To: design team
Subject: kick-off, autonomous disinfection spray robot

A regional hospital group is tendering for an autonomous disinfection spray robot. It drives itself through empty wards at night and fills rooms with disinfectant mist, so that staff stay out of the fog. We plan for 200 a year. Works cost should stay under 6,000 euros, and all forming tools together under 25,000 euros. We are a small robot builder with a sheet-metal and machining shop, and two fitters do final assembly.

**Mist.** It carries 16 L and puts out at least 2 L/h, in droplets under 10 micrometres, at two strengths or more, from at least 1.4 m above the floor. The liquids are dilute chlorine and peroxide solutions.

**Power.** It runs 3 h at full mist on one charge, at 280 W from a 25.6 V battery. The wards already have docks, which give 29.2 V and 8 A through two sprung pins, 76 and 96 mm above the floor.

**Driving.** 0.5 m/s on the level. It climbs and descends 7 degree ramps with a full tank, and turns on the spot within a 900 mm circle. Over everything that sticks out it is at most 600 mm wide, 850 mm long and 1,800 mm high. Empty, it weighs at most 65 kg, because porters lift it into a van.

**Safety.** It stops before any drop of 100 mm or more. Stop buttons cut both driving and mist, and only a person can reset them. Without power it must stand still on a ramp, yet one porter must be able to push it away, even with a flat battery. Someone will lean on the top: it must take 100 N there, in any direction, without breaking.

**Service.** The group's own technicians maintain it with hand tools. They want the battery changed within 15 minutes, and wear parts that more than one supplier can deliver for ten years.

**Design reasoning**

**What the numbers ask for**

Full mist for 3 h takes 3 × 280 = 840 Wh. Lead-acid of that usable size would weigh some 40 kg and use up most of the 65 kg. A lithium iron phosphate pack of 25.6 V and 40 Ah weighs 9.8 kg and gives 1,024 Wh, or 3.7 h.

My mass budget is 53 kg empty. Pieces tend to come out heavier, so I size drives and brakes for 58 kg plus 20 kg of liquid, which is the tank filled to its high-level switch: 78 kg or 765 N. On 7 degrees that pulls with 765 × sin 7° = 93 N.

The shove of 100 N acts at the spray head, 1.39 m up. Its 139 N m come near the 765 × 0.19 = 145 N m that tip the full robot forwards over its trailing castors. Backwards it takes 765 × 0.25 = 191 N m, and nothing above the wheels ever sees much more.

**Turning inside 900 mm**

A steered wheel ahead of a fixed rear axle is simple, but with the axle 220 mm behind the middle the nose sweeps a circle of about 1,150 mm. Two driven wheels at mid-length, with a castor near each corner, turn the robot about its own centre. The farthest point, the rear stop button, then sweeps under 390 mm, a circle of 780 mm.

**Keeping the driven wheels on a ramp**

Six wheels on a rigid plate fail at the foot of a ramp. The castors touch 440 mm apart, so the middle hangs 220 × tan 3.5° = 13 mm clear and the robot stands still. Each driven wheel therefore sits on a milled arm that swings 17 mm up and 20 mm down.

A coil spring presses on the arm's tail with 0.93 N/mm × 90 mm = 84 N. The tail is 180 mm from the pivot and the axle 110 mm, so the wheel gets 84 × 180/110 = 137 N, plus about 35 N of its own weight: 172 N. The pair carries nearly half of the full robot, and each wheel keeps about 120 N at full droop.

The pivot lies 46 mm above the floor and 110 mm ahead of the axle. Braking then takes only 46/110 = 0.42 N off the wheels per newton at the tread.

**Torque, brakes and bearings**

With about 15 N of rolling drag, the ramp asks (93 + 15) × 0.08 / 2 = 4.3 N m of each wheel. A 100 W motor with a 16:1 planetary reducer gives 0.32 × 16 × 0.9 = 4.6 N m, rated at 4.5 and 9 at peak. At 60 r/min a 160 mm wheel runs at 0.5 m/s.

The spring-applied brake holds 16 N m at the wheel, so the tyre slips first. Facing downhill, the tyres need a friction of 93 / (344 − 0.42 × 93) = 0.305.

Mounting the wheel on the reducer's 14 mm shaft would save a housing, but would hang the floor load on the reducer. Instead a hollow C45 shaft runs in two 6005 bearings, and the reducer only turns it through a key.

**Making fog**

A high-pressure nozzle reaches this droplet size only with a very fine orifice, which dissolved salts clog, and with high-pressure plumbing. Ultrasonic discs need neither. Six of 0.4 L/h give 2.4 L/h, and two banks of three give the two strengths. With pump, valve and fan they draw 180 + 11 = 191 W, which leaves 89 W for driving, electronics and losses.

The discs want a constant depth of liquid, which a draining tank can't give. A pump lifts 2 L/min into a basin, and a weir pipe returns the surplus and holds 40 mm over the discs. A 60 mm fan drives the mist past a baffle that throws large drops back.

**Where sixteen litres go**

In the base the liquid would lie lowest. At 150 mm deep it needs about 330 × 325 mm of floor, which battery, drives and electronics already take. So the tank stands in a cabinet on the base, 221 × 266 × 382 mm, directly under the basin. Overflow runs home by gravity, and when power fails an open valve drains the basin.

Not all that fits in becomes mist. The two level switches work 325 mm apart, for 325 × 215 × 260 = 18.2 L. Fittings take about 0.3 L of this and the basin keeps 1 L, which leaves 16.9 L. A tank 80 mm lower would give 4.5 L less and miss the 16 L. From the low level to the weir the pump lifts 0.48 m, so I take one rated for 0.6 m.

Tank and pipework are HDPE and PVC, the baffle is 316 and the O-rings in the liquid are EPDM, because chlorine and peroxide attack plain steel. A partition keeps the mist electronics in a dry bay.

**A tall outlet that gets pushed**

A 63 mm PVC pipe lifts the mist to three nozzles at 1.42 m, just above the 1.4 m asked for. At 1.6 m the shove would call for anti-tip rollers 100 × 1,572 / 520 = 302 mm from the middle, more than a width of 600 mm allows. At the pipe's socket the shove bends it with 100 × 465 = 46,500 N mm; over a section modulus of 6,900 mm³ that is 6.7 MPa, far below the 45 MPa or so at which PVC yields. The hood's 3 mm ABS wall shouldn't carry this, so four aluminium posts tie its 15 mm roof to the bulkhead. Reckoned at their feet, the two on the pushed side each pull with up to 100 × 732 / 115 / 2 = 318 N, where an M6 screw of 316 bears over 4,000 N. The sideways force bends each post with 25 × 230 = 5,750 N mm, or 14 MPa of the 240 MPa or so that 6061-T6 bears.

**Drops, stops and a dead robot**

At 0.5 m/s, with 0.1 s of delay and 1 m/s² of braking, the robot stops in 50 + 125 = 175 mm. Two optical sensors behind the front corners look 30 degrees down and see the floor 238 mm ahead of the front castors' contact.

Sensors, safety edges and stop buttons drop two contactors in series through a safety relay, which cuts drives and mist until someone presses reset. A held button on the cabinet lifts the brakes for pushing. With a flat battery, the charging cord feeds it.

**Shapes that 200 a year can pay for**

Injection moulds for covers this large would exceed the tool budget on their own. The skirts are vacuum formed from ABS as one tub and parted, with 1 degree of draft. The tank is rotationally moulded.

Base plate and deck are 8 mm aluminium, laser-cut. Cabinet, castor bridges and battery tray are laser-cut and folded sheet. Most round pieces are turned, PVC plates are routed, and the small blocks behind the skirts are printed. Gear motors, castors, switches, lidar and computer are bought.

**Cables that move**

Brake and encoder leads arch at 28 mm radius to sockets above the arms' pivot axis, so the swing hardly bends them. The rear skirt's leads meet in one plug, with loops that let the skirt come 150 mm away first.

**Building and servicing it**

Castors, drives and electronics go onto the base plate from above, then the battery, deck and skirts. Cabinet, tank, bulkhead, basin, hood and mast stack on top.

To change the battery, a technician takes out the rear skirt's four screws and the tray's two, undoes two plugs and slides the tray out, where two nuts free the battery's strap. A hand hatch in the tank gives access to pump and floats.

**Check against the brief**

- Size: met; 535 wide, about 730 long and 1,448 mm high, over bumpers and knobs. The anti-tip rollers widen it to at least 2 × 268 = 536 mm plus a roller's width, so the 600 mm are to be checked with them.
- Turning circle: met, 780 mm; to be worked out again with the rollers.
- Empty mass: 53 to 58 kg by estimate, without the rollers, sensors and hand release still to come. They may add 7 kg at most, so the 65 kg are to be worked out with them; to be weighed.
- 16 L: met by calculation, 16.9 L between the level switches; to be measured. How far the full tank bows partition and wall is to be tested.
- Mist: two strengths and outlet at 1.42 m, met. 2 L/h at the nozzles isn't shown: of the discs' rated 2.4 L/h, baffle and mast may send back 0.4 L/h at most. The output is to be measured there, and discs added in a wider basin if it falls short, since six fill this one. Droplet size, estimated at 3 to 5 micrometres, to be tested.
- 3 h: met by calculation with a new battery, 3.7 h; aged to 80% of its capacity it gives only 2.9 h, so it must be changed at 82%. The 280 W are to be measured.
- Dock: met; two strips at 76 and 96 mm, charged at 8 A.
- Speed: met, 0.5 m/s forward.
- Ramps: torque 4.3 of 4.5 N m, so the climb is to be tested with a full tank. The base plate clears the ramp's foot by 20 − 125 × tan 7° = 4.7 mm. Grip on wet floors is to be tested, and below 0.305 the driven wheels need more load or another tyre. Even at a friction of 0.4 only about 25 N are left to slow the robot downhill, so it takes ramps at 0.3 m/s and stops in 30 + 140 = 170 mm. A dry, empty robot that starts hard uphill may lift its front castors, so the driver's start limit of 0.5 m/s² is to be tested there, and lowered if they lift.
- Drops: met forwards by calculation, except for a hole that passes between the two beams, which meet the floor about 510 mm apart. Missed in reverse and where the tail swings out in a turn: there is no rear sensor, so it backs at 0.1 m/s only along the way it came. Drop sensors must cover every wheel's path, backwards and in turns too; their places have to be worked out.
- Stops and manual reset: met in the circuit; to be assessed.
- Standing and pushing without power: standing met at a friction of 0.305 or more; pushing up a ramp takes 93 + 15 = 108 N plus the reducers' drag, which is to be measured; pushing with a flat battery missed, because the brakes then lift only on the charging cord, so it goes no further than the cord reaches. The brakes need a hand release with a sprung grip on the cabinet; the way of its cables through the deck to the swinging arms has to be worked out.
- 100 N at the top: missed for the robot as a whole. Mast and posts bear it by calculation, and roof and bulkhead are to be tested, but sideways the full robot tips over at about 765 × 165 / 1,392 = 91 N, and the empty one at 62 N; forwards the empty one tips at 520 × 190 / 1,392 = 71 N. Anti-tip rollers must stand at least 100 × 1,392 / 520 = 268 mm from the middle on every side, with the safety edges reaching round them. Their floor gap lets the robot lean before they bear, which moves them further out, so gap and distance are to be worked out together.
- Battery change in 15 minutes: to be tested.
- Wear parts: met for bearings, seals and switches, which are standard sizes (6005, DIN 3760, 22 mm series); second sources for castors, battery, gear motor, pump, valve, fan, float switches and foggers are to be confirmed.
- Hand tools: met for battery, pump and foggers; wheel bearings need a press, so spare hubs must come with them fitted. Whether a hand reaches up to the high-level switch by the hatch is to be tested, and so is whether the low-level switch, 374 mm long with its thread, comes out by it past the pipes.
- Chlorine and peroxide: long exposure to be tested. Chlorine can pit even 316; if it does, baffle and fogger bodies must be of plastic or titanium.
- Cost: not costed, neither the works cost of 6,000 euros nor the forming tools of 25,000; quotes for both are needed before release. Formed covers, folded sheet and catalogue units serve it.

One more trade-off: no sensor looks above the base, so overhanging furniture has to be marked on the map. Beds move, so ultrasonic sensors up to the head's height must stop it; their places and inputs have to be worked out.

The model below doesn't have the anti-tip rollers, the further drop sensors, the sensors above the base or the hand release yet. I won't release it without them, nor before the start limit is tested.

design.py (build123d, millimetres) builds the pieces and their assembly, and ends with product, the parts list, where each made piece names the folder of its shop programs. Its other words: bodies: what moves as one, the first standing still; joins: how the copies of a body hold; joints: a tree, each at 0 in the pose drawn; stops: copies that meet at the end of a range; couples: gears, screws, belts and cables; rolls: how it runs on the floor; springs: their two ends; cables: drawn only; order: each copy with the way it comes from, and how far; show: about six seconds of the product at work; along: threaded on before the wire is fixed; carries: the load of its use; yearly: how many are made in a year; spec: the ratings, loads, sizes and flows of such a product; drives: what moves each axis; tools: tool points with their payload. Part 1 of 5:

FILE: design.py
"""Autonomous disinfection spray robot: an AGV base, a tank cabinet, an ultrasonic mist unit and a mast. +Y is forward."""

import math
from functools import cache

from build123d import *


TAP_PITCH = {3: 0.5, 4: 0.7, 5: 0.8, 6: 1, 8: 1.25, 10: 1.5}
CLEAR = {3: 3.4, 4: 4.5, 5: 5.5, 6: 6.6, 8: 9}  # ISO 273 medium
SUNK_HEAD = 2.24  # ISO 10642 head, in diameters
CLINCH_HOLE = {4: 5.4, 6: 8.7}
STANDOFF_HOLE, STANDOFF_H, STUD_D, STUD_L = 4.2, 8, 5, 12
SWITCH_HOLE, SWITCH_NOTCH = 22.5, 3.2  # IEC 60947-5-1, 22 mm series, with the notch against turning
FOAM_T, FOAM_GAP = 6, 4  # closed-cell foam seals, squeezed by a third

# Base
BASE_W, BASE_L, CORNER_R, BOW_R = 520, 690, 130, 900
BASE_PLAN = (BASE_W, BASE_L, CORNER_R, BOW_R)
GROUND_GAP, PLATE_T = 20, 8
PLATE_TOP = GROUND_GAP + PLATE_T
SHELL_T = 3
DRAFT = 1  # of the skirts
LEAN = math.tan(math.radians(DRAFT))
SKIRT_TOP, SKIRT_EDGE_R, SKIRT_LEDGE = 216, 10, 22
SEAM, SHELL_GAP = 1, 1  # between the skirt halves, and under the trimmed edge of a shell
COVER_Z, COVER_TOP, COVER_INSET, COVER_DRAFT, COVER_EDGE_R = SKIRT_TOP + SHELL_GAP, 242, 11, 6, 18  # it drips onto the skirts' round shoulder
COVER_SEAL_T, COVER_SEAL_H, COVER_SEAL_LIP, SEAL_LAND = 1, 4, 1.3, 7
DECK_PLAN = (460, 520, 75, 1500)
DECK_GAP = FOAM_GAP
DECK_Z = COVER_TOP + DECK_GAP
DECK_TOP = DECK_Z + PLATE_T
SLOT_Z, SLOT_TOP, SLOT_FOOT_Y, SLOT_HEAD_Y, SLOT_R = 120, 182, 217, 189, 8.5  # lidar slot
BUMPER_Z, BUMPER_H, BUMPER_T, BUMPER_FROM = 51, 10, 8, 200
MAIN_SWITCH_AT, BASE_STOP_AT = (0, 155), (124, 182)  # x, z on the tail
RESET_AT, KEY_SWITCH_AT, CORD_SOCKET_AT = (-191, 178), (-152, 178), (-152, 130)  # y, z on the right side
SONAR_X, SONAR_Z, SONAR_D = (-135, -75, 75, 135), 88, 20  # in the nose
BUMPER_LEAD_X, BUMPER_LEAD_D = 98, 5

# Frame
PILLAR_D, PILLAR_GRID = 20, (426, 250)
PILLAR_L = DECK_Z - PLATE_TOP
COVER_SCREW_GRID = (240, 270)
BLOCK_W, BLOCK_H, BLOCK_HEEL = 24, 24, 8
SIDE_REACH, END_REACH = 12, 30  # of the blocks that carry the skirts, from their foot's screw to the wall
BLOCK_SIDE_Y, BLOCK_NOSE_X, SKIRT_SCREW_Z, INSERT_HOLE = 45, 114, 44, (5, 10)
GLUE_LINE, BLOCK_PLAY = 0.1, 0.04

# Castors
CASTOR_GRID, CASTOR_H, CASTOR_WHEEL_D, CASTOR_WHEEL_W, CASTOR_TRAIL = (330, 440), 100, 75, 25, 30
CASTOR_PLATE, CASTOR_HOLES, CASTOR_T, CASTOR_RACE_D, CASTOR_RACE_H, CASTOR_HUB = (67, 77), (51.5, 61.5), 2.5, 50, 9, 32
CASTOR_WELL_D = 140
BRIDGE_W, BRIDGE_SPAN, BRIDGE_L, BRIDGE_T, BRIDGE_FEET, BRIDGE_CORNER = 72, 142, 190, 3, (40, 174), 12
BRIDGE_TOP = CASTOR_H + BRIDGE_T
PLATE_L = CASTOR_GRID[1] + BRIDGE_L  # the base plate ends with the bridges, short of nose and tail, and so clears a ramp of 9.1 degrees either way

# Wheel drive, its turned pieces measured outward from the arm's outer face
TRACK, WHEEL_D, WHEEL_W, TYRE_T, TYRE_EDGE_R = 410, 160, 45, 10, 5
AXLE_Z = WHEEL_D / 2
RATIO = 16
ARM_X, ARM_T, ARM_H, ARM_PIVOT, ARM_TAIL, TAIL_H = 150, 20, 72, 110, 70, 16
ARM_OUT, ARM_MID = ARM_X + ARM_T, ARM_X + ARM_T / 2
PIVOT_Z, NOSE_R = 46, 14  # the pivot lies low and far ahead, so that driving and braking change the wheel's load little
ARM_BUMP, ARM_DROOP = 9.1, 10.2  # 17 mm up and 20 mm down at the wheel; the crest and the foot of an 8 degree ramp take 15
PILOT_D, DRIVE_PCD, DRIVE_SHAFT_D, SEAT_LEAD_IN = 40, 70, 14, 0.4  # 60 mm planetary reducer
KEY_W, KEY_L, KEY_Z, KEYWAY_TO = 5, 20, 8, 9.3  # DIN 6885 A
REDUCER_D, REDUCER_L, MOTOR_L, BRAKE_D, BRAKE_L, ENCODER_D, ENCODER_L = 60, 55, 40, 56, 29, 38, 15
BEARING_BORE, BEARING_D, BEARING_W = 25, 47, 12  # 6005
SHAFT_SEAT_D, HOUSING_SEAT_D = BEARING_BORE + 0.01, BEARING_D - 0.01  # k6, ground, and K7
SEAL_BORE, SEAL_D, SEAL_W = 30, 42, 7  # DIN 3760
CLIP_GROOVE_D, CLIP_GROOVE_W = 23.9, 1.3  # DIN 471, 25 mm
REGISTER_D, REGISTER_H, SPACER_L = 52, 2, 6
BEARING_Z = (-REGISTER_H, BEARING_W + SPACER_L - REGISTER_H)
SEAL_Z = BEARING_Z[1] + BEARING_W
HOUSING_D, HOUSING_FLANGE_D, HOUSING_FLANGE_T, HOUSING_L = 58, 82, 6, SEAL_Z + SEAL_W
WHEEL_Z = (TRACK - WHEEL_W) / 2 - ARM_OUT
WEB_T, RIM_T, HUB_D, HUB_T, WHEEL_PCD, WHEEL_PILOT_D = 7.5, 5, 58, 9, 44, 30
RIM_GROOVE_W, RIM_GROOVE_DEPTH, RIM_GROOVES = 4, 2, [WHEEL_Z + WHEEL_W / 2 + 14 * k for k in (-1, 0, 1)]  # they key the tyre, which is bonded to the knurled rim
WEB_Z = WHEEL_Z + WHEEL_W - WEB_T
SHAFT_END, SHAFT_RELIEF_D, SHAFT_RELIEF_Z = -7, 20, 23
WHEEL_WELL, ARM_WELL = (178, 233, 164), (136, 200, 90)  # from x, to x, length
PIN_D, PIN_L, BUSH_D, BUSH_L, BUSH_FLANGE_D, BUSH_FLANGE_T = 10, 30, 12, 9, 18, 1  # ISO 7379 shoulder screw
CLEVIS_GAP = ARM_T + 2 * BUSH_FLANGE_T + 0.4
CLEVIS_IN, CLEVIS_OUT = -CLEVIS_GAP / 2 - 13, PIN_L - CLEVIS_GAP / 2
CLEVIS_W, CLEVIS_H, CLEVIS_FLOOR, CLEVIS_L, CLEVIS_FOOT, CLEVIS_SCREW_X, FORK_LEAD_IN = 28, 32, 4, 82, 8, (-33, 33), 1
POST_D, POST_FOOT_D, POST_TOP, POST_THREAD, POST_SLOT, STOP_T = 8, 16, 194, 40, (28, 9), 3
# The springs put nearly half of the full robot's weight on the driven wheels, and leave the empty one on its front castors up a ramp of 8 degrees.
SPRING_D, SPRING_WIRE, SPRING_COILS, SPRING_L, SPRING_FREE = 40, 2.6, 9.5, 85, 175
SPRING_RECESS_D, SPRING_RECESS = SPRING_D + 0.5, 2
SPRING_X = ARM_MID - 2  # inboard of the arm's middle, so that the coils clear the tyre
SPRING_Z = AXLE_Z + TAIL_H / 2 - SPRING_RECESS


def tail_height(z, lift, behind):
    """Where a face of the arm's tail, drawn at z, lies just behind the post when the arm is lifted by an angle."""
    return PIVOT_Z + (z - PIVOT_Z) / math.cos(math.radians(lift)) + (ARM_PIVOT + ARM_TAIL + behind) * math.tan(math.radians(lift))


BUMP_STOP_Z = tail_height(SPRING_Z, ARM_BUMP, POST_FOOT_D / 2)
DROOP_STOP_Z = tail_height(AXLE_Z - TAIL_H / 2, -ARM_DROOP, math.sqrt(POST_FOOT_D ** 2 - POST_SLOT[1] ** 2) / 2)
SEAT_D, SEAT_T, SEAT_THREAD, SEAT_PILOT_D, SEAT_PILOT_L, SEAT_CONE_L = 42, 8, 14, 34, 32, 12
SEAT_NOSE = SPRING_Z + SPRING_L - BUMP_STOP_Z - STOP_T


# Battery and electronics
BATTERY, BATTERY_Y = (146, 232, 165), -161  # with the rear skirt, its plug and two screws off, it slides out on its tray under the top cover
BATTERY_SOCKET_AT, BATTERY_SOCKET_D = (40, 100), 20  # x, z on its rear face
TRAY_T, TRAY_LIP, STRAP_W, STRAP_Y, STRAP_PAD_T, STRAP_STUD_X, STRAP_FOOT = 1.5, 25, 30, -200, 4, 85, 94
TRAY_PLAY, TRAY_TAB_W, TONGUE_W, TONGUE_END, TRAY_SCREW_AT = 0.5, 22, 80, -316, (25, -296)
TRAY_W, TRAY_L = BATTERY[0] + 2 * (TRAY_PLAY + TRAY_T), BATTERY[1] + 2 * (TRAY_PLAY + 2 * TRAY_T)
GUIDE_W, GUIDE_L, GUIDE_T, GUIDE_Y = 14, 130, 6, BATTERY_Y + TRAY_L / 2
BATTERY_Z = PLATE_TOP + TRAY_T
STRAP_H = BATTERY[2] + STRAP_PAD_T - 1.2  # the pad is squeezed 30%
DRIVER, DRIVER_Y, DRIVER_HOLES = (146, 95, 32), 112, (158, 70)
CONVERTER, CONVERTER_Y, CONVERTER_HOLES = (66, 56, 28), 205, (78, 40)
SPEAKER_W, SPEAKER_Y, SPEAKER_HOLES = 52, 268, (42, 42)
# The cliff sensors see the floor 238 ahead of the front castors and 29 outboard of the tyres; from its 0.5 m/s the robot stops in 175.
CLIFF_AT, CLIFF_TOE, CLIFF_DIP, CLIFF_DROP = (209, 274), 15, 30, 25
CLIFF_WINDOW_AT, CLIFF_WINDOW_D = (45, 80), 25  # heading on the skirt's corner, z
CLIFF, CLIFF_FACE, CLIFF_PITCH, CLIFF_PLUG = (22, 32, 12), 4, 25.4, (8, 8)  # the lens lies CLIFF_FACE ahead of the two screws
BRACKET_W, BRACKET_H, BRACKET_FLANGE, BRACKET_T, BRACKET_SCREWS = 32, 42, 20, 2, [(-13, -10), (-13, 10)]
CONTACT_W, CONTACT_BACK, CONTACT_FACE, CONTACT_Z, CONTACT_H = 88, 310, 337, 86, 40  # the dock's sprung pins reach in to the strips, 3 behind the skirt's face
STRIP, STRIP_GRID, CONTACT_SCREWS, CONTACT_THREAD = (76, 14, 4), (50, 20), [(-25, 304), (25, 304)], 14
CONTACT_HEEL, CONTACT_FOOT_H = 296, 22
SHELF_T, SHELF_INSET, SHELF_BACK, SHELF_NECK, SHELF_W = 2, 6, 45, 158, 344
SHELF_NOTCH = (32, 19)  # the wheel arms rise past its rear corners
SHELF_Z = SLOT_Z - SHELF_T
SHELF_POSTS = [(-120, 55), (120, 55), (-55, 285), (55, 285)]
SHELF_GROMMET_D, SHELF_GROMMETS = 25, [(-90, 64), (90, 64)]
LIDAR_Y, LIDAR_W, LIDAR_H, LIDAR_PCD = 290, 56, 51, 44
VISOR_T, VISOR_WALL, VISOR_FOOT, VISOR_INSET, VISOR_SCREWS = 1.5, 180, 159, 7, [(-200, 167), (0, 167), (200, 167)]
GROMMET_D, GROMMET_X, GROMMET_Z = 16, -20, 140
COMPUTER, COMPUTER_AT, COMPUTER_HOLES = (100, 100, 45), (0, 102), (80, 80)
PORTS, PORT_PITCH, PORT_Z = ("battery", "driver", "link", "supply"), 20, 146
BASE_BOARD, BASE_BOARD_HOLES, POWER_BOARD_AT, INTERFACE_BOARD_AT = (110, 70), (100, 60), (112, 119), (-112, 119)
POWER_PLUGS = {"battery": (-22, -25), "main switch": (-6, -27), "dock": (-38, -27), "contactors": (2, -9), "drives": (20, -27), "mist": (37, -26.5),
               "converter": (16, 27), "cord": (-48, 12), "safety": (19, 17), "sense": (37, 27)}
SENSORS = ["sonar 1", "sonar 2", "sonar 3", "sonar 4"]
INTERFACE_PLUGS = {"supply": (-37, -27), "cabinet": (-21, -28), "computer": (4, -28), "link": (19, -28), "sense": (36, -28), "speaker": (48, -8), "lidar": (48, 14),
                   **{name: (12 * k - 30, 29) for k, name in enumerate(SENSORS)}}
RAIL_W, RAIL_H, RAIL_T, RAIL_BASE, RAIL_L, RAIL_SCREW_Y = 35, 7.5, 1, 27, 150, 55  # EN 60715 top-hat rail, on the rear castor bridges
RAIL_SHIFT = 5
RAIL_X, RAIL_Y, RAIL_TOP = CASTOR_GRID[0] / 2, RAIL_SHIFT - CASTOR_GRID[1] / 2, BRIDGE_TOP + RAIL_H
SAFETY_RELAY, SAFETY_RELAY_Y, CONTACTOR, CONTACTOR_Y = (100, 45, 105), -163, (58, 45, 57), (-209, -255)
REGULATOR, REGULATOR_Y, REGULATOR_SHIFT = (74, 74, 32), -177, -16
TAIL_SOCKET, TAIL_PLUG_H, TAIL_SOCKET_Y = (60, 45, 25), 45, -262
BOARD_T, BOARD_HOLE = 1.6, 3.2
COLLAR, COLLAR_X, COLLAR_SCREW_Y, SOCKET_Y, DECK_SLOT = (28, 96, 22), -114, 40, 16, (22, 54)
DECK_HOLE, COLLAR_RING, COLLAR_RING_DEPTH = 16, (18, 2), 1.5  # O-rings, squeezed 25%

# Cabinet
CABINET_W, CABINET_L, CABINET_TOP, BULKHEAD_T = 280, 300, 650, 10
SHEET_T, PANEL_T, CABINET_BEND_R, CABINET_RETURN, PANEL_GAP = 1.2, 1.5, 3, 11, 1
PANEL_L, PANEL_Z, PANEL_SCREW_Z = CABINET_L - 2 * (CABINET_RETURN + PANEL_GAP), DECK_TOP + 5, DECK_TOP + 13
SCREEN, SCREEN_AT, SCREEN_BEZEL_T, SCREEN_GLASS = (160, 115), (-8, 468), 6, (128, 86)
CABINET_STOP_AT = (-120, 468)  # y, z
# Inside the cabinet and on its far sides
SCREEN_BODY, CLAMP_GRID = (148, 103, 30), (100, 88)
FLOOR_T, CABINET_BOLTS, DOWEL_D, DOWEL_GRIP, DOWELS = 2, (220, 220), 8, 0.02, [(-118, -72), (-118, 72)]
FLOOR_TOP = DECK_TOP + FLOOR_T
SILL_X, SILL_L, SILL_H = PANEL_T + 0.2 - CABINET_W / 2, 250, 22
TOP_FLANGE, SIDE_FLANGE, TOP_FLANGE_L, SIDE_NUT = 15, 14, 230, (132, 0)
FLANGE_NUT_X, FLANGE_NUT_Y = (-105, -65, 65, 105), 141.5  # 100 N at the head pulls on each screw of one flange with about 70 N
PANEL_FLANGE, PANEL_SIDE, PEG_HOLE, PANEL_PEGS = 24, 12, 8, [(-128, -110), (-128, 110)]  # the stop's contact block turns clear of the side flange
DOORWAY, DOORWAY_AT, DOOR_LAP = (222, 220), (-7, 394), 8
RELEASE_AT = (-112, 535)  # x, z on the front wall, where the hand that pushes the robot holds it
DOOR_STUD_AT = (DOORWAY_AT[0] - 85, DOORWAY[1] / 2 - STUD_D / 2 - 1.5)  # just under the doorway's head, so that the shut door can't be lifted off its pins
SIGHT_SLOT, SIGHT_SLOT_Z = (340, 8), 470  # the level shows through the tank's translucent wall
HINGE_AT, HINGE_Z, HINGE_H, LOCK_X, LOCK_D, LOCK_FLATS, LOCK_L = (117, 155), (310, 438), 20, -101, 19, 16, 16
PARTITION_X, PARTITION_L, PARTITION_FOOT, PARTITION_TAB, TAB_W, PARTITION_NUTS = -93, 252, 28, 22, 32, [(-106, -58), (-106, 58)]
MIST_BOARD, MIST_BOARD_Z, MIST_BOARD_HOLES = (130, 70), 362, (120, 60)
MIST_OUTLETS = [*(f"fogger {k}" for k in range(1, 7)), "pump", "valve", "fan", "low", "high", "basin"]
MIST_PLUGS, OUTLET_PITCH = {"supply": (-48, -26), "link": (46, -26), "loom": (0, 21.5)}, 4.2
LOOM_PEG_D, LOOM_PEG_Y = 3, MIST_PLUGS["loom"][1] + 6.4  # Mini-Fit Jr. header
PAD_T, PAD_GAP = 8, 6  # soft foam, which takes up the tank's moulding tolerance
DRIP_TRAY, DRIP_T, DRIP_R, DRIP_FILLET, DRIP_DRAFT = (228, 274, 18), 2, 15, 4, 4
DRIP_Z = FLOOR_TOP + PAD_GAP
SPOUT_AT, SPOUT_D, SPOUT_GRIP, SPOUT_Y, SPOUT_L = (80, DRIP_Z + 9), 8, 0.5, DRIP_TRAY[1] / 2 - 3, 20  # x, z; a leak leaves the cabinet by it
TRAY_STOP_W, TRAY_STOP_Y, TRAY_STOP_H = 80, 138.5, 22
TANK_Z = DRIP_Z + DRIP_T
TANK, TANK_X, TANK_R, TANK_T = (221, 266, CABINET_TOP - FOAM_GAP - TANK_Z), 23, 12, 3  # gives 16.9 L between its level switches; when full it leans on partition and wall
TANK_MOUTH, MOUTH_R, TANK_GASKET_W = (156, 204), 20, 19
TANK_NUT_LINE, TANK_NUT_PITCH, TANK_NUT_HOLE, TANK_NUT_HEAD = (90, 113), (66, 56), 6, 9  # twelve rivet nuts, whose heads set the gasket's squeeze
DRAIN_X, DRAIN_Z, DRAIN_BOSS_D, DRAIN_FLANGE_D, DRAIN_FLANGE_T, DRAIN_L, DRAIN_SEAL_T = 70, 302, 30, 40, 3, 16, 2.5
NICHE_W, NICHE_DEPTH, NICHE_R, NICHE_EDGE_R = 64, 22, 8, 6  # sets the drain back over the drip tray
DRAIN_Y = TANK[1] / 2 - NICHE_DEPTH
HATCH_AT, HATCH_HOLE, HATCH_FLANGE_D, HATCH_FLANGE_T, HATCH_L = (5, 425), 126, 146, 4, 18  # x, z behind the door; a hand reaches pump and floats by it
HATCH_THREAD_D, HATCH_PITCH, HATCH_LID_D, HATCH_LID_T, HATCH_SEAL_BORE = 116, 4, 138, 6, 122
HOSE_D, HOSE_BORE, DIP_D, DIP_BORE, BARB_L = 10, 6, 12, 8, 9
G_HALF, G_HALF_PITCH = 20.955, 1.814  # ISO 228 G1/2

# Mist unit
BULKHEAD_TOP = CABINET_TOP + BULKHEAD_T
BASIN_Y, BASIN_D, BASIN_WALL_T, BASIN_H, BASIN_PLATE_D, BASIN_PLATE_T, BASIN_GROOVE = 25, 160, 3.2, 120, 186, 12, 3
LEG_D, LEG_T, LEG_L, TIE_R = 12, 3, 50, 87
BASIN_Z = BULKHEAD_TOP + LEG_L
BASIN_FLOOR = BASIN_Z + BASIN_PLATE_T
BASIN_RIM = BASIN_FLOOR - BASIN_GROOVE + BASIN_H
LID_GROOVE, LID_SQUEEZE = 6, 1.8  # the foam fills the groove, and the wall squeezes it 30%
BASIN_LID_Z = BASIN_RIM - LID_SQUEEZE
BASIN_TOP, STAY_L = BASIN_LID_Z + BASIN_PLATE_T, BASIN_LID_Z - BASIN_FLOOR
FOGGER_D, FOGGER_H, FOGGER_R, FOGGER_ANGLES = 38, 20, 55, (138, 42, 0, 180, 222, 318)  # their fountains rise 55, clear of duct and baffle
FOGGER_FLATS, FOGGER_CROWN = 27, 8
FEED_AT, BASIN_FLOAT_AT, VALVE_AT = (0, 76), (0, -8), (0, -37)
WEIR_D, WEIR_T, WEIR_L, WEIR_TOP = 25, 2, 496, BASIN_FLOOR + FOGGER_H + 36  # 2 L/min stand 4 over the weir, and so 40 over the discs
FEED_D, FEED_T, FEED_L, FEED_TOP = 12, 2, 406, BASIN_FLOOR + FOGGER_H  # it ends high enough for the pump to be drawn off
PIPE_PLAY, PIPE_LEAD_IN, WEIR_RING_BORE, FEED_RING_BORE = 0.5, 1, 24.5, 11.5  # both pipes slide in O-rings in the basin's floor
PUMP_D, PUMP_H, HOSE_HOLE = 46, 50, HOSE_D - 0.5
CEMENT = 0.1  # play of a solvent-cemented pipe
FAN_W, FAN_H, FAN_Y, FAN_HOLES, DUCT_D, DUCT_T, DUCT_L, PIPE_SEAT = 60, 25, 68, (50, 50), 50, 2, 25, 5
BAFFLE_T, BAFFLE_D, BAFFLE_W, BAFFLE_SPAN, BAFFLE_L, BAFFLE_DROP, BAFFLE_SCREW_X = 1, 56, 12, 78, 114, 20, 50
FILLER_AT, FILLER_HOLE, FILLER_HATCH_D = (70, -80), 40, 76
FUNNEL_D, FUNNEL_BORE, FUNNEL_H, FUNNEL_SEAT = 80, 70, 40, -25
CAP_THREAD_D, CAP_PITCH, CAP_NECK_D, CAP_D, CAP_RING_T, CAP_RING_GAP = 52, 3, 48, 64, 4, 2.8
TANK_FLOATS, GLAND_AT, LOOM_AT, LOOM_D, LOOM_T, LOOM_L = [(-15, -88), (15, -88)], (-45, -75), (-108, 0), 32, 2, 10
LEAD_D, LEAD_PITCH, LOOM_SEAL_T = 3.5, 5, 6
HOOD_POST_D, HOOD_POSTS = 16, [(-102, -30), (92, -30), (-102, 85), (92, 85)]
MAGNET_D, MAGNET_T, MAGNETS = 10, 3, [(-70, -20), (70, -20), (-85, -65), (15, -65), (-70, 35), (70, 35), (-70, 110), (70, 110)]

# Hood, mast and head
HOOD_W, HOOD_L, HOOD_TOP, HOOD_CORNER_R, HOOD_EDGE_R = 260, 280, 905, 16, 10
ROOF_T = 15
LOUVRE, LOUVRE_GRID, LOUVRE_ROWS, LOUVRE_Z, LOUVRE_CAP = (22, 3), (38, 6), 9, 672, (16, 6)
TOP_W, TOP_FRONT, LID_LIP = 218, 128, 15
LID_FLARE = 45  # the lip stands off the wall for a fingertip
FILLER_Z = BULKHEAD_TOP - PIPE_SEAT
FILLER_L = HOOD_TOP - FUNNEL_H - FOAM_GAP - FILLER_Z
MAST_D, MAST_T, MAST_L, MAST_INSERT, MAST_PLAY = 63, 2.5, 530, 80, 0.5
MAST_LEAD_IN, MAST_LEAD_ANGLE = 2.5, 20  # ISO 3601-2, at both ends
MAST_END_D = MAST_D - 2 * MAST_LEAD_IN * math.tan(math.radians(MAST_LEAD_ANGLE))
SOCKET_D, SOCKET_FLANGE_D, SOCKET_FLANGE_T, SOCKET_H = 74, 100, 12, 22
SOCKET_PCD, SOCKET_BORE, SOCKET_HOLE, SOCKET_RINGS = 86, 50, SOCKET_D + 0.5, (-12, -42)
CORD, RING_GROOVE_W, RING_GROOVE_DEPTH, RING_LEAD_IN = 3, 4, 2.4, 1  # O-rings, squeezed 20%
SPIGOT_END = BASIN_LID_Z - HOOD_TOP
SPIGOT_RING_Z = SPIGOT_END + BASIN_PLATE_T / 2
MAST_Z = HOOD_TOP + SOCKET_H - MAST_INSERT
HEAD_D, HEAD_COLLAR_D, HEAD_H, HEAD_SEAT, HEAD_ROOF, HEAD_EDGE_R = 70, 76, 60, 15, 6, 7
HEAD_Z = MAST_Z + MAST_L - HEAD_SEAT
NOZZLE_D, NOZZLE_T, NOZZLE_L, NOZZLE_RISE, NOZZLE_FROM, NOZZLE_Z = 32, 2, 115, 20, 24, 23
NOZZLE_HEADINGS = (80, 200, 320)
SOCKET_SCREW, HEAD_SCREW, HEAD_RING_Z = (90, 7), (NOZZLE_HEADINGS[0] - 60, 4.5), 10  # heading and height of the set screws

ON_BASE = (Align.CENTER, Align.CENTER, Align.MIN)
HANGING = (Align.CENTER, Align.CENTER, Align.MAX)


# ---------------------------------------------------------------- patterns, sketches and features

def grid(size, at=(0, 0)):
    return [(at[0] + i * size[0] / 2, at[1] + j * size[1] / 2) for j in (-1, 1) for i in (-1, 1)]


def polar(radius, angles, at=(0, 0)):
    return [(at[0] + radius * math.cos(math.radians(a)), at[1] + radius * math.sin(math.radians(a))) for a in angles]


CORNERS = (45, 135, 225, 315)
BASIN_AT = (0, BASIN_Y)
TIES = polar(TIE_R, (30, 150, 270), BASIN_AT)
FOGGERS = polar(FOGGER_R, FOGGER_ANGLES, BASIN_AT)
FLANGE_NUTS = [SIDE_NUT, *((x, end * FLANGE_NUT_Y) for end in (-1, 1) for x in FLANGE_NUT_X)]
BRIDGE_SCREWS = [p for at in grid(CASTOR_GRID) for p in grid(BRIDGE_FEET, at)]
CLEVIS_SCREWS = [(side * (ARM_MID + x), ARM_PIVOT) for side in (-1, 1) for x in CLEVIS_SCREW_X]
SPRING_POSTS = [(side * SPRING_X, -ARM_TAIL) for side in (-1, 1)]
STRAP_STUDS = [(side * STRAP_STUD_X, STRAP_Y) for side in (-1, 1)]
TRAY_SCREWS = [(side * TRAY_SCREW_AT[0], TRAY_SCREW_AT[1]) for side in (-1, 1)]
GUIDE_SCREWS = grid((TRAY_W + 2 * TRAY_PLAY + GUIDE_W, GUIDE_L - 30), (0, GUIDE_Y - GUIDE_L / 2 + 10))
CLIFF_BRACKETS = [Pos(side * CLIFF_AT[0], CLIFF_AT[1], SHELF_Z) * Rot(0, 0, 90 - side * (90 + CLIFF_TOE)) for side in (-1, 1)]
CLIFF_BRACKET_SCREWS = [tuple((place * Pos(p)).position)[:2] for place in CLIFF_BRACKETS for p in BRACKET_SCREWS]
CLIFF_HOLES = polar(CLIFF_PITCH / 2, [turn + side * CLIFF_DIP for turn in (90, 270) for side in (-1, 1)], (0, -CLIFF_DROP))
CLIFF_SCREWS = [(0, side * CLIFF_PITCH / 2) for side in (-1, 1)]
BASIN_PIPES = [(BASIN_AT, WEIR_D), (FEED_AT, FEED_D)]
RAIL_SCREWS = [(0, side * RAIL_SCREW_Y) for side in (-1, 1)]
BASE_BOARD_SCREWS = grid(BASE_BOARD_HOLES, POWER_BOARD_AT) + grid(BASE_BOARD_HOLES, INTERFACE_BOARD_AT)
TANK_NUTS = [p for s in (-1, 1) for k in (-1, 0, 1) for p in ((s * TANK_NUT_LINE[0], k * TANK_NUT_PITCH[1]), (k * TANK_NUT_PITCH[0], s * TANK_NUT_LINE[1]))]
TANK_SCREWS = [(TANK_X + x, y) for x, y in TANK_NUTS]
LOOM_WAYS = [(LEAD_PITCH * (1 - k % 3), LEAD_PITCH * (1.5 - k // 3)) for k in range(len(MIST_OUTLETS))]
COLLAR_SCREWS = [(COLLAR_X, side * COLLAR_SCREW_Y) for side in (-1, 1)]
DECK_SOCKETS = [(COLLAR_X, side * SOCKET_Y) for side in (-1, 1)]
BAFFLE_SCREWS = [(side * BAFFLE_SCREW_X, 0) for side in (-1, 1)]
LIDAR_SCREWS = polar(LIDAR_PCD / 2, (90, 210, 330))


def on_bow(end, x, z, inset=0):
    """The skirt's face at the nose (end 1) or tail (-1): z points outward, y upward."""
    turn, radius = math.asin(x / BOW_R), BOW_R - inset - (z - PLATE_TOP) * LEAN
    origin = (radius * math.sin(turn), end * (BASE_L / 2 - BOW_R + radius * math.cos(turn)), z)
    return Plane(origin, x_dir=(-end * math.cos(turn), math.sin(turn), 0), z_dir=(math.sin(turn), end * math.cos(turn), LEAN))


def on_side(side, y, z, inset=0):
    """The skirt's face on the right (side 1) or left (-1)."""
    return Plane((side * (BASE_W / 2 - inset - (z - PLATE_TOP) * LEAN), y, z), x_dir=(0, side, 0), z_dir=(side, 0, LEAN))


def on_corner(side, heading, z):
    """The skirt's face at a front corner, where it looks outward from straight ahead by the heading."""
    x, radius, turn = BASE_W / 2 - CORNER_R, CORNER_R - (z - PLATE_TOP) * LEAN, math.radians(side * heading)
    y = BASE_L / 2 - BOW_R + math.sqrt((BOW_R - CORNER_R) ** 2 - x ** 2)
    origin = (side * x + radius * math.sin(turn), y + radius * math.cos(turn), z)
    return Plane(origin, x_dir=(-math.cos(turn), math.sin(turn), 0), z_dir=(math.sin(turn), math.cos(turn), LEAN))


def skirt_fixings(end, z=SKIRT_SCREW_Z, inset=0):
    """The skirt's face at the four screws of one half: two in its sides, then two in its end."""
    return [*(on_side(s, end * BLOCK_SIDE_Y, z, inset) for s in (-1, 1)), *(on_bow(end, s * BLOCK_NOSE_X, z, inset) for s in (-1, 1))]


def block_places(first, reach):
    """Blocks stand on the base plate, with +y toward the wall."""
    walls = [wall for end in (1, -1) for wall in skirt_fixings(end, PLATE_TOP, SHELL_T + BLOCK_PLAY)[first:first + 2]]
    return [Plane(wall.origin, x_dir=-wall.x_dir, z_dir=(0, 0, 1)).location * Pos(0, -reach) for wall in walls]


SIDE_BLOCKS, END_BLOCKS = block_places(0, SIDE_REACH), block_places(2, END_REACH)
BLOCKS = SIDE_BLOCKS + END_BLOCKS
BLOCK_SCREWS = [(place.position.X, place.position.Y) for place in BLOCKS]
CLIFF_WINDOWS = [on_corner(side, *CLIFF_WINDOW_AT) for side in (-1, 1)]
CABINET_LEFT = Plane((-CABINET_W / 2, 0, 0), x_dir=(0, -1, 0), z_dir=(-1, 0, 0))
CABINET_FRONT = Plane((0, CABINET_L / 2, 0), x_dir=(-1, 0, 0), z_dir=(0, 1, 0))
RELEASE_FACE = CABINET_FRONT.shift_origin((RELEASE_AT[0], CABINET_L / 2, RELEASE_AT[1]))


def nozzle_plane(heading):
    """In the head's coordinates, on its axis, with z along a nozzle."""
    return Plane(Rot(0, 0, heading) * Pos(0, 0, NOZZLE_Z) * Rot(0, 90 - NOZZLE_RISE, 0))


def plan(inset=0, z=0, sizes=BASE_PLAN):
    """Straight sides, round corners and bowed ends."""
    half_w, half_l, corner, bow = sizes[0] / 2 - inset, sizes[1] / 2 - inset, sizes[2] - inset, sizes[3] - inset
    x, rise = half_w - corner, math.sqrt((bow - corner) ** 2 - (half_w - corner) ** 2)
    y, grow = half_l - bow + rise, bow / (bow - corner)
    meet_x, meet_y = x * grow, half_l - bow + rise * grow
    with BuildSketch(Plane.XY.offset(z)) as outline:
        with BuildLine():
            for s in (1, -1):
                Line((s * half_w, -s * y), (s * half_w, s * y))
                RadiusArc((s * half_w, s * y), (s * meet_x, s * meet_y), -corner)
                RadiusArc((s * meet_x, s * meet_y), (-s * meet_x, s * meet_y), -bow)
                RadiusArc((-s * meet_x, s * meet_y), (-s * half_w, s * y), -corner)
        make_face()
    return outline.sketch


def folded(plane, points, t, r):
    """The section of a sheet that lies to the left of the points, with square bends of inside radius r."""
    line = [Vector(p) for p in points]
    left = [(b - a).normalized().rotate(Axis.Z, 90) * t for a, b in zip(line, line[1:])]
    other = [line[0] + left[0], *(p + a + b for p, a, b in zip(line[1:], left, left[1:])), line[-1] + left[-1]]
    with BuildSketch(plane) as section:
        Polygon(*line, *other[::-1], align=None)
        for k in range(1, len(line) - 1):
            inner, outer = (other[k], line[k]) if left[k - 1].cross(left[k]).Z > 0 else (line[k], other[k])
            fillet(section.vertices().sort_by_distance(inner)[0], r)
            fillet(section.vertices().sort_by_distance(outer)[0], r + t)
    return section.sketch


def hat(plane, span, length, height, t, r):
    """A top hat with its feet on the plane's x axis; span and height are inside sizes."""
    return folded(plane, [(-length / 2, 0), (-span / 2, 0), (-span / 2, height), (span / 2, height), (span / 2, 0), (length / 2, 0)], t, r)


def half_section(points):
    """Points (diameter, z), or (diameter, z, chamfer), of a round piece."""
    with BuildSketch(Plane.XZ) as section:
        Polygon(*[(p[0] / 2, p[1]) for p in points], align=None)
        for d, z, size in (p for p in points if len(p) > 2):
            chamfer(section.vertices().sort_by_distance((d / 2, z))[0], size)
    return section.sketch


def holes(places, d, depth=None, plane=Plane.XY, sunk=None):
    """Holes into the face on the plane. With a depth they have a flat floor; sunk names the countersunk screw."""
    with Locations(*[plane.location * Pos(p) for p in places]):
        if sunk:
            CounterSinkHole(d / 2, SUNK_HEAD * sunk / 2, depth, counter_sink_angle=90)
        else:
            Cylinder(d / 2, depth or 1000, align=HANGING, mode=Mode.SUBTRACT)


def sunk_holes(places, m, plane, depth):
    holes(places, CLEAR[m], depth, plane, sunk=m)


NOTCH_AT = (0, SWITCH_HOLE / 2)


def switch_hole(face, depth):
    holes([NOTCH_AT], SWITCH_NOTCH, depth, face)
    holes([(0, 0)], SWITCH_HOLE, depth, face)


def tapped_blind(places, m, depth, plane):
    """The thread at its major diameter, and the tap drill three pitches deeper."""
    core, floor = m - TAP_PITCH[m], depth + 3 * TAP_PITCH[m]
    holes(places, m, depth, plane)
    holes(places, core, floor, plane)
    with Locations(*[plane.location * Pos(*p, -floor) for p in places]):
        Cone(0, core / 2, 0.3 * core, align=HANGING, mode=Mode.SUBTRACT)


def ring_groove(d, bore, z, at=(0, 0)):
    with Locations((*at, z - RING_GROOVE_W / 2)):
        add(tube(d, bore, RING_GROOVE_W), mode=Mode.SUBTRACT)


def top(z):
    return Plane.XY.offset(z)


def underside(z=0):
    """Looks up at a face; its y runs against the piece's, so places on it go through flip()."""
    return Plane((0, 0, z), x_dir=(1, 0, 0), z_dir=(0, 0, -1))


def flip(places):
    return [(x, -y) for x, y in places]


@cache
def tube(d, bore, length):
    with BuildPart() as part:
        with BuildSketch():
            Circle(d / 2)
            Circle(bore / 2, mode=Mode.SUBTRACT)
        extrude(amount=length)
    return part.part


def turned(points):
    with BuildPart() as part:
        revolve(half_section(points), Axis.Z)
    return part.part


# ---------------------------------------------------------------- frame

def make_base_plate():
    below = underside()
    with BuildPart() as part:
        extrude(plan(), PLATE_T)
        for end in (-1, 1):
            split(bisect_by=Plane((0, end * PLATE_L / 2, 0), z_dir=(0, -end, 0)))
        with BuildSketch():
            with Locations(grid(CASTOR_GRID)):
                Circle(CASTOR_WELL_D / 2)
            for inner, outer, length in (WHEEL_WELL, ARM_WELL):
                with GridLocations(inner + outer, 0, 2, 1):
                    RectangleRounded(outer - inner, length, 8)
            with Locations((0, SPEAKER_Y)):
                Circle(SPEAKER_W / 2 - 4)
        extrude(amount=PLATE_T, mode=Mode.SUBTRACT)
        sunk_holes(flip(grid(PILLAR_GRID)), 8, below, PLATE_T)
        sunk_holes(flip(SHELF_POSTS + CONTACT_SCREWS + SPRING_POSTS), 5, below, PLATE_T)
        sunk_holes(flip(BLOCK_SCREWS), 4, below, PLATE_T)
        holes(BRIDGE_SCREWS + CLEVIS_SCREWS, 6, plane=top(PLATE_T))
        holes(TRAY_SCREWS, 5, plane=top(PLATE_T))
        holes(grid(DRIVER_HOLES, (0, DRIVER_Y)) + grid(CONVERTER_HOLES, (0, CONVERTER_Y)) + GUIDE_SCREWS, 4, plane=top(PLATE_T))
        holes(grid(SPEAKER_HOLES, (0, SPEAKER_Y)), 3, plane=top(PLATE_T))
    return part.part


PILLAR_THREAD = 18
PILLAR_PROFILE = [(0, 0), (PILLAR_D, 0, 0.5), (PILLAR_D, PILLAR_L, 0.5), (0, PILLAR_L)]


def make_pillar():
    with BuildPart() as part:
        revolve(half_section(PILLAR_PROFILE), Axis.Z)
        for end in (underside(), top(PILLAR_L)):
            tapped_blind([(0, 0)], 8, PILLAR_THREAD, end)
    return part.part


def make_deck():
    with BuildPart() as part:
        extrude(plan(sizes=DECK_PLAN), PLATE_T)
        holes(DECK_SOCKETS, DECK_HOLE, plane=top(PLATE_T))
        sunk_holes(grid(PILLAR_GRID), 8, top(PLATE_T), PLATE_T)
        holes(grid(CABINET_BOLTS), 6, plane=top(PLATE_T))
        holes(grid(COVER_SCREW_GRID) + COLLAR_SCREWS, 4, plane=top(PLATE_T))
        holes(DOWELS, DOWEL_D - DOWEL_GRIP, plane=top(PLATE_T))  # reamed for ISO 2338 m6 pins
    return part.part


def make_castor_bridge():
    height = CASTOR_H - PLATE_TOP
    with BuildPart() as part:
        extrude(hat(Plane.YZ, BRIDGE_SPAN, BRIDGE_L, height, BRIDGE_T, BRIDGE_T), BRIDGE_W / 2, both=True)
        chamfer([e for e in part.edges().filter_by(Axis.Z) if abs(e.center().Y) > BRIDGE_L / 2 - 1], BRIDGE_CORNER)
        holes(grid(BRIDGE_FEET), CLEAR[6], plane=top(BRIDGE_T))
        holes(grid(CASTOR_HOLES), CLINCH_HOLE[6], plane=top(height + BRIDGE_T))
        holes(RAIL_SCREWS, 4, plane=top(height + BRIDGE_T))
    return part.part


# ---------------------------------------------------------------- wheel drive

ARM_DROP, ARM_END = AXLE_Z - PIVOT_Z, -ARM_TAIL - 25


def arm_outline(side):
    """Of the right (1) or left (-1) arm, seen from outside; side * x points down."""
    half = [(TAIL_H / 2, ARM_END), (TAIL_H / 2, -43), (ARM_H / 2, -32), (ARM_H / 2, 32)]
    nose = [(ARM_DROP + NOSE_R, ARM_PIVOT + NOSE_R), (ARM_DROP - NOSE_R, ARM_PIVOT + NOSE_R)]
    corners = [*half, *nose, *[(-x, y) for x, y in half[::-1]]]
    with BuildSketch() as outline:
        Polygon(*[(side * x, y) for x, y in corners[::side]], align=None)
        fillet(outline.vertices().group_by(Axis.Y)[0], 3)
        fillet([v for v in outline.vertices() if -50 < v.Y < ARM_PIVOT], 9)
        fillet(outline.vertices().group_by(Axis.Y)[-1], NOSE_R - 1)
    return outline.sketch


def spring_face(side):
    return Plane((-side * TAIL_H / 2, -ARM_TAIL, SPRING_X - ARM_X), x_dir=(0, 1, 0), z_dir=(-side, 0, 0))


def make_wheel_arm(side=1):
    with BuildPart() as part:
        extrude(arm_outline(side), ARM_T)
        holes([(0, 0)], PILOT_D, plane=top(ARM_T))
        holes([(0, 0)], REGISTER_D, REGISTER_H, top(ARM_T))
        holes(polar(DRIVE_PCD / 2, CORNERS), CLEAR[5], plane=top(ARM_T))
        holes([(side * ARM_DROP, ARM_PIVOT)], BUSH_D, plane=top(ARM_T))
        for size, seats in ((SEAT_LEAD_IN, (PILOT_D, REGISTER_D)), (BUSH_FLANGE_T, (BUSH_D,))):
            mouths = [e for k in (0, -1) for e in part.faces().sort_by(Axis.Z)[k].edges().filter_by(GeomType.CIRCLE)]
            chamfer([e for e in mouths if e.is_closed and round(2 * e.radius) in seats], size)
        holes([(0, 0)], SPRING_RECESS_D, SPRING_RECESS, spring_face(side))
        with BuildSketch(spring_face(side)):
            SlotOverall(*POST_SLOT)
        extrude(amount=-TAIL_H, mode=Mode.SUBTRACT)
    return part.part


def make_left_wheel_arm():
    return make_wheel_arm(-1)


def make_clevis():
    pin = [(0, PIVOT_Z - PLATE_TOP)]
    with BuildPart() as part:
        with BuildSketch(Plane.XZ) as outline:
            Rectangle(CLEVIS_L, CLEVIS_FOOT, align=(Align.CENTER, Align.MIN))
            with Locations((CLEVIS_IN, 0)):
                Rectangle(CLEVIS_OUT - CLEVIS_IN, CLEVIS_H, align=Align.MIN)
            with Locations((0, CLEVIS_FLOOR)):
                Rectangle(CLEVIS_GAP, CLEVIS_H, align=(Align.CENTER, Align.MIN), mode=Mode.SUBTRACT)
            chamfer(outline.vertices().group_by(Axis.Y)[-1].sort_by(Axis.X)[1:3], FORK_LEAD_IN)
        extrude(amount=CLEVIS_W / 2, both=True)
        holes(pin, PIN_D, CLEVIS_OUT, Plane.YZ.offset(CLEVIS_OUT))
        holes(pin, 8, plane=Plane.YZ)
        holes([(x, 0) for x in CLEVIS_SCREW_X], CLEAR[6], plane=top(CLEVIS_FOOT))
    return part.part


HOUSING_OUTSIDE = [(REGISTER_D - 0.04, 0.2 - REGISTER_H, 0.4), (REGISTER_D - 0.04, 0), (HOUSING_FLANGE_D, 0, 0.5), (HOUSING_FLANGE_D, HOUSING_FLANGE_T, 0.5),
                   (HOUSING_D, HOUSING_FLANGE_T), (HOUSING_D, HOUSING_L, 0.5)]
HOUSING_INSIDE = [(HOUSING_SEAT_D, 0.2 - REGISTER_H, 0.5), (HOUSING_SEAT_D, SEAL_Z), (SEAL_D, SEAL_Z), (SEAL_D, HOUSING_L, 0.5)]


def make_bearing_housing():
    with BuildPart() as part:
        revolve(half_section(HOUSING_OUTSIDE + HOUSING_INSIDE[::-1]), Axis.Z)
        holes(polar(DRIVE_PCD / 2, CORNERS), CLEAR[5], plane=top(HOUSING_FLANGE_T))
    return part.part


SPACER_OUTSIDE = [(BEARING_D - 0.2, 0, 0.3), (BEARING_D - 0.2, SPACER_L, 0.3)]
SPACER_INSIDE = [(SEAL_D - 2, 0), (SEAL_D - 2, SPACER_L)]


def make_bearing_spacer():
    return turned(SPACER_OUTSIDE + SPACER_INSIDE[::-1])


SHAFT_OUTSIDE = [(SHAFT_SEAT_D, SHAFT_END, 0.8), (SHAFT_SEAT_D, SEAL_Z), (SEAL_BORE, SEAL_Z, 0.5), (SEAL_BORE, WEB_Z - HUB_T), (HUB_D, WEB_Z - HUB_T, 0.5),
                 (HUB_D, WEB_Z, 0.5), (WHEEL_PILOT_D - 0.04, WEB_Z), (WHEEL_PILOT_D - 0.04, WEB_Z + 3, 0.5)]
SHAFT_INSIDE = [(DRIVE_SHAFT_D, SHAFT_END, 0.5), (DRIVE_SHAFT_D, SHAFT_RELIEF_Z), (SHAFT_RELIEF_D, SHAFT_RELIEF_Z), (SHAFT_RELIEF_D, WEB_Z + 3, 0.5)]
CLIP_Z = BEARING_Z[0] - CLIP_GROOVE_W


def make_wheel_shaft():
    with BuildPart() as part:
        revolve(half_section(SHAFT_OUTSIDE + SHAFT_INSIDE[::-1]), Axis.Z)
        with Locations((0, 0, CLIP_Z)):
            add(tube(BEARING_BORE + 2, CLIP_GROOVE_D, CLIP_GROOVE_W), mode=Mode.SUBTRACT)
        with Locations((0, 0, SHAFT_END)):
            Box(KEYWAY_TO, KEY_W, SHAFT_RELIEF_Z - SHAFT_END, align=(Align.MIN, Align.CENTER, Align.MIN), mode=Mode.SUBTRACT)
        holes(polar(WHEEL_PCD / 2, CORNERS), 5, HUB_T, top(WEB_Z))
    return part.part


RIM_D = WHEEL_D - 2 * TYRE_T
DISH_OUTSIDE = [(RIM_D, WHEEL_Z), (RIM_D, WHEEL_Z + WHEEL_W)]
DISH_INSIDE = [(RIM_D - 2 * RIM_T, WHEEL_Z, 0.5), (RIM_D - 2 * RIM_T, WEB_Z), (WHEEL_PILOT_D, WEB_Z, 0.5), (WHEEL_PILOT_D, WEB_Z + 3.5)]


def rim_rings(mode):
    with Locations([(0, 0, z - RIM_GROOVE_W / 2) for z in RIM_GROOVES]):
        add(tube(RIM_D, RIM_D - 2 * RIM_GROOVE_DEPTH, RIM_GROOVE_W), mode=mode)


def make_wheel_dish():
    with BuildPart() as part:
        revolve(half_section(DISH_OUTSIDE + [(0, WHEEL_Z + WHEEL_W), (0, DISH_INSIDE[-1][1])] + DISH_INSIDE[::-1]), Axis.Z)
        rim_rings(Mode.SUBTRACT)
        holes(polar(WHEEL_PCD / 2, CORNERS), CLEAR[5], plane=top(WHEEL_Z + WHEEL_W))
    return part.part


def make_tyre():
    with BuildPart() as part:
        with Locations((0, 0, WHEEL_Z)):
            Cylinder(WHEEL_D / 2, WHEEL_W, align=ON_BASE)
        fillet(part.edges().filter_by(GeomType.CIRCLE), TYRE_EDGE_R)
        holes([(0, 0)], RIM_D, plane=top(WHEEL_Z + WHEEL_W))
        rim_rings(Mode.ADD)
    return part.part


POST_SHOULDER, POST_L = DROOP_STOP_Z - STOP_T - PLATE_TOP, POST_TOP - PLATE_TOP
POST_PROFILE = [(0, 0), (POST_FOOT_D, 0, 0.5), (POST_FOOT_D, POST_SHOULDER), (POST_D, POST_SHOULDER), (POST_D, POST_L, 0.8), (0, POST_L)]
POST_FOOT_THREAD = 10


def make_spring_post():
    with BuildPart() as part:
        revolve(half_section(POST_PROFILE), Axis.Z)
        tapped_blind([(0, 0)], 5, POST_FOOT_THREAD, underside())
    return part.part


SEAT_OUTSIDE = [(POST_FOOT_D, -SEAT_NOSE, 0.3), (POST_FOOT_D, -SEAT_PILOT_L - SEAT_CONE_L), (SEAT_PILOT_D, -SEAT_PILOT_L), (SEAT_PILOT_D, 0), (SEAT_D, 0, 0.5), (SEAT_D, SEAT_T, 0.5)]
SEAT_INSIDE = [(POST_D + 0.5, -SEAT_NOSE), (POST_D + 0.5, SEAT_T - SEAT_THREAD), (POST_D, SEAT_T - SEAT_THREAD), (POST_D, SEAT_T)]


def make_spring_seat():
    """Screwed down the post to set the preload; its long, greased pilot keeps the spring from bowing into the tyre, and its nose carries the bump stop."""
    return turned(SEAT_OUTSIDE + SEAT_INSIDE[::-1])


def make_stop_ring():
    return tube(POST_FOOT_D, POST_D + 0.5, STOP_T)

def make_arm_spring():
    return tube(SPRING_D, SPRING_D - 2 * SPRING_WIRE, SPRING_L)


# ---------------------------------------------------------------- battery, shelf and contacts

def make_battery_tray():
    """Lips hold the battery on all sides; the tongue at the rear takes two screws and ends in a pull."""
    x, y, r = TRAY_W / 2, TRAY_L / 2, TRAY_T
    floor, pull = x - 3 * r, TONGUE_END - BATTERY_Y
    with BuildPart() as part:
        extrude(folded(Plane.YZ, [(2 * r - y, 0), (y, 0), (y, TRAY_LIP)], TRAY_T, r), floor, both=True)
        for side in (-1, 1):
            rear_lip = Plane.YZ.offset(side * (floor - TRAY_TAB_W / 2))
            extrude(folded(rear_lip, [(-y, TRAY_LIP), (-y, 0), (0, 0)], TRAY_T, r), TRAY_TAB_W / 2, both=True)
            side_lips = Plane.XZ.offset(side * (y - TRAY_TAB_W))
            extrude(folded(side_lips, [(-x, TRAY_LIP), (-x, 0), (x, 0), (x, TRAY_LIP)], TRAY_T, r), TRAY_TAB_W / 2, both=True)
        extrude(folded(Plane.YZ, [(pull, TRAY_LIP), (pull, 0), (0, 0)], TRAY_T, r), TONGUE_W / 2, both=True)
        with Locations((0, STRAP_Y - BATTERY_Y)):
            Box(2 * STRAP_FOOT, STRAP_W, TRAY_T, align=ON_BASE)
        holes([(x, y - BATTERY_Y) for x, y in STRAP_STUDS], STUD_D, plane=top(TRAY_T))
        holes([(x, y - BATTERY_Y) for x, y in TRAY_SCREWS], CLEAR[6], plane=top(TRAY_T))
    return part.part


def make_tray_guide():
    """Steers the battery tray in, and stops it over its screw holes, short of the motors."""
    inner, outer, mouth = TRAY_W / 2 + TRAY_PLAY, TRAY_W / 2 + TRAY_PLAY + GUIDE_W, GUIDE_Y - GUIDE_L
    half = [(inner, GUIDE_Y), (inner, mouth + 20), (outer - 4, mouth), (outer, mouth), (outer, GUIDE_Y + GUIDE_W)]
    with BuildPart() as part:
        with BuildSketch() as outline:
            Polygon(*half, *[(-x, y) for x, y in half[::-1]], align=None)
            fillet(outline.vertices().group_by(Axis.Y)[-1], 6)
            fillet(outline.vertices().group_by(Axis.Y)[-3], 2)
        extrude(amount=GUIDE_T)
        holes(GUIDE_SCREWS, CLEAR[4], plane=top(GUIDE_T))
    return part.part


def make_battery_strap():
    with BuildPart() as part:
        extrude(hat(Plane.XZ, BATTERY[0] + 1, 2 * STRAP_FOOT, STRAP_H, TRAY_T, TRAY_T), STRAP_W / 2, both=True)
        holes([(x, 0) for x, _ in STRAP_STUDS], CLEAR[5], plane=top(TRAY_T))
    return part.part


def make_strap_pad():
    with BuildPart() as part:
        with BuildSketch():
            RectangleRounded(BATTERY[0] - 16, STRAP_W - 2, 3)
        extrude(amount=STRAP_PAD_T)
    return part.part


def make_shelf():
    face = top(SHELF_T)
    with BuildPart() as part:
        extrude(plan(SHELF_INSET), SHELF_T)
        split(bisect_by=Plane.XZ.offset(-SHELF_NECK), keep=Keep.BOTTOM)
        with BuildSketch():
            with Locations((0, SHELF_BACK)):
                RectangleRounded(SHELF_W - 2 * SHELF_NOTCH[0], SHELF_NECK, 6, align=(Align.CENTER, Align.MIN))
            with Locations((0, SHELF_BACK + SHELF_NOTCH[1])):
                RectangleRounded(SHELF_W, SHELF_NECK, 6, align=(Align.CENTER, Align.MIN))
        extrude(amount=SHELF_T)
        holes(SHELF_POSTS, CLEAR[5], plane=face)
        holes(VISOR_SCREWS, CLINCH_HOLE[4], plane=face)
        holes(SHELF_GROMMETS, SHELF_GROMMET_D, plane=face)
        holes(BASE_BOARD_SCREWS, STANDOFF_HOLE, plane=face)
        holes(grid(COMPUTER_HOLES, COMPUTER_AT) + [(x, y + LIDAR_Y) for x, y in LIDAR_SCREWS] + CLIFF_BRACKET_SCREWS, CLEAR[3], plane=face)
    return part.part


def make_cliff_bracket():
    """Hangs under the shelf. The left sensor takes one pair of the holes in its web, the right one the other."""
    with BuildPart() as part:
        extrude(folded(Plane.XZ, [(0, -BRACKET_H), (0, 0), (-BRACKET_FLANGE, 0)], BRACKET_T, BRACKET_T), BRACKET_W / 2, both=True)
        holes(BRACKET_SCREWS, 3, BRACKET_T)
        holes(CLIFF_HOLES, 3, BRACKET_T, Plane.YZ)
    return part.part


def make_lidar_visor():
    """Back wall and roof of the lidar slot."""
    height = SLOT_TOP - SLOT_Z
    with BuildPart() as part:
        extrude(folded(Plane.YZ, [(VISOR_FOOT, 0), (VISOR_WALL, 0), (VISOR_WALL, height), (BASE_L / 2, height)], VISOR_T, VISOR_T), BASE_W / 2, both=True)
        extrude(plan(VISOR_INSET), 2 * height, mode=Mode.INTERSECT)
        holes(VISOR_SCREWS, CLEAR[4], plane=top(VISOR_T))
        holes([(GROMMET_X, GROMMET_Z - SLOT_Z)], GROMMET_D, VISOR_T, Plane.XZ.offset(VISOR_T - VISOR_WALL))
    return part.part


def make_contact_block():
    """Its foot reaches back onto the base plate."""
    head = CONTACT_Z + CONTACT_H / 2 - PLATE_TOP
    with BuildPart() as part:
        with BuildSketch(Plane.XZ.offset(-CONTACT_BACK)) as outline:
            Rectangle(CONTACT_W, head, align=(Align.CENTER, Align.MIN))
            fillet(outline.vertices().group_by(Axis.Y)[-1], 4)
        extrude(amount=CONTACT_BACK - CONTACT_FACE)
        with Locations((0, CONTACT_BACK, 0)):
            Box(CONTACT_W, CONTACT_BACK - CONTACT_HEEL, CONTACT_FOOT_H, align=(Align.CENTER, Align.MAX, Align.MIN))
        holes(grid(STRIP_GRID, (0, CONTACT_Z - PLATE_TOP)), CLEAR[4], plane=Plane.XZ.offset(-CONTACT_BACK))
        tapped_blind(flip(CONTACT_SCREWS), 5, CONTACT_THREAD, underside())
    return part.part


def make_contact_strip():
    with BuildPart() as part:
        with BuildSketch():
            RectangleRounded(STRIP[0], STRIP[1], 3)
        extrude(amount=STRIP[2])
        sunk_holes([(s * STRIP_GRID[0] / 2, 0) for s in (-1, 1)], 4, top(STRIP[2]), STRIP[2])
    return part.part


def make_deck_collar():
    """Raises the two connectors above any spill; an O-ring under each seals it to the deck."""
    with BuildPart() as part:
        with BuildSketch():
            RectangleRounded(COLLAR[0], COLLAR[1], 6)
        extrude(amount=COLLAR[2])
        holes([(0, y) for _, y in DECK_SOCKETS], 16, plane=top(COLLAR[2]))  # M16 x 1.5
        holes([(0, y) for _, y in DECK_SOCKETS], COLLAR_RING[0] + 2 * COLLAR_RING[1], COLLAR_RING_DEPTH, underside())
        holes([(0, y) for _, y in COLLAR_SCREWS], CLEAR[4], plane=top(COLLAR[2]))
    return part.part


def bare_board(size, hole_grid, pegs=()):
    with BuildPart() as part:
        Box(*size, BOARD_T, align=ON_BASE)
        holes(grid(hole_grid), BOARD_HOLE, plane=top(BOARD_T))
        if pegs:
            holes(pegs, LOOM_PEG_D, plane=top(BOARD_T))
    return part.part


def make_power_board():
    return bare_board(BASE_BOARD, BASE_BOARD_HOLES)


def make_interface_board():
    return bare_board(BASE_BOARD, BASE_BOARD_HOLES)


def make_mist_board():
    return bare_board(MIST_BOARD, MIST_BOARD_HOLES, [(s * OUTLET_PITCH * (len(MIST_OUTLETS) - 1) / 2, LOOM_PEG_Y) for s in (-1, 1)])


# ---------------------------------------------------------------- base covers

def drafted(outline, height, draft, edge_r):
    """A solid that tapers up from the outline and has a round top edge."""
    with BuildPart() as part:
        extrude(outline, height, taper=draft)
        fillet(part.edges().group_by(Axis.Z)[-1], edge_r)
    return part.part
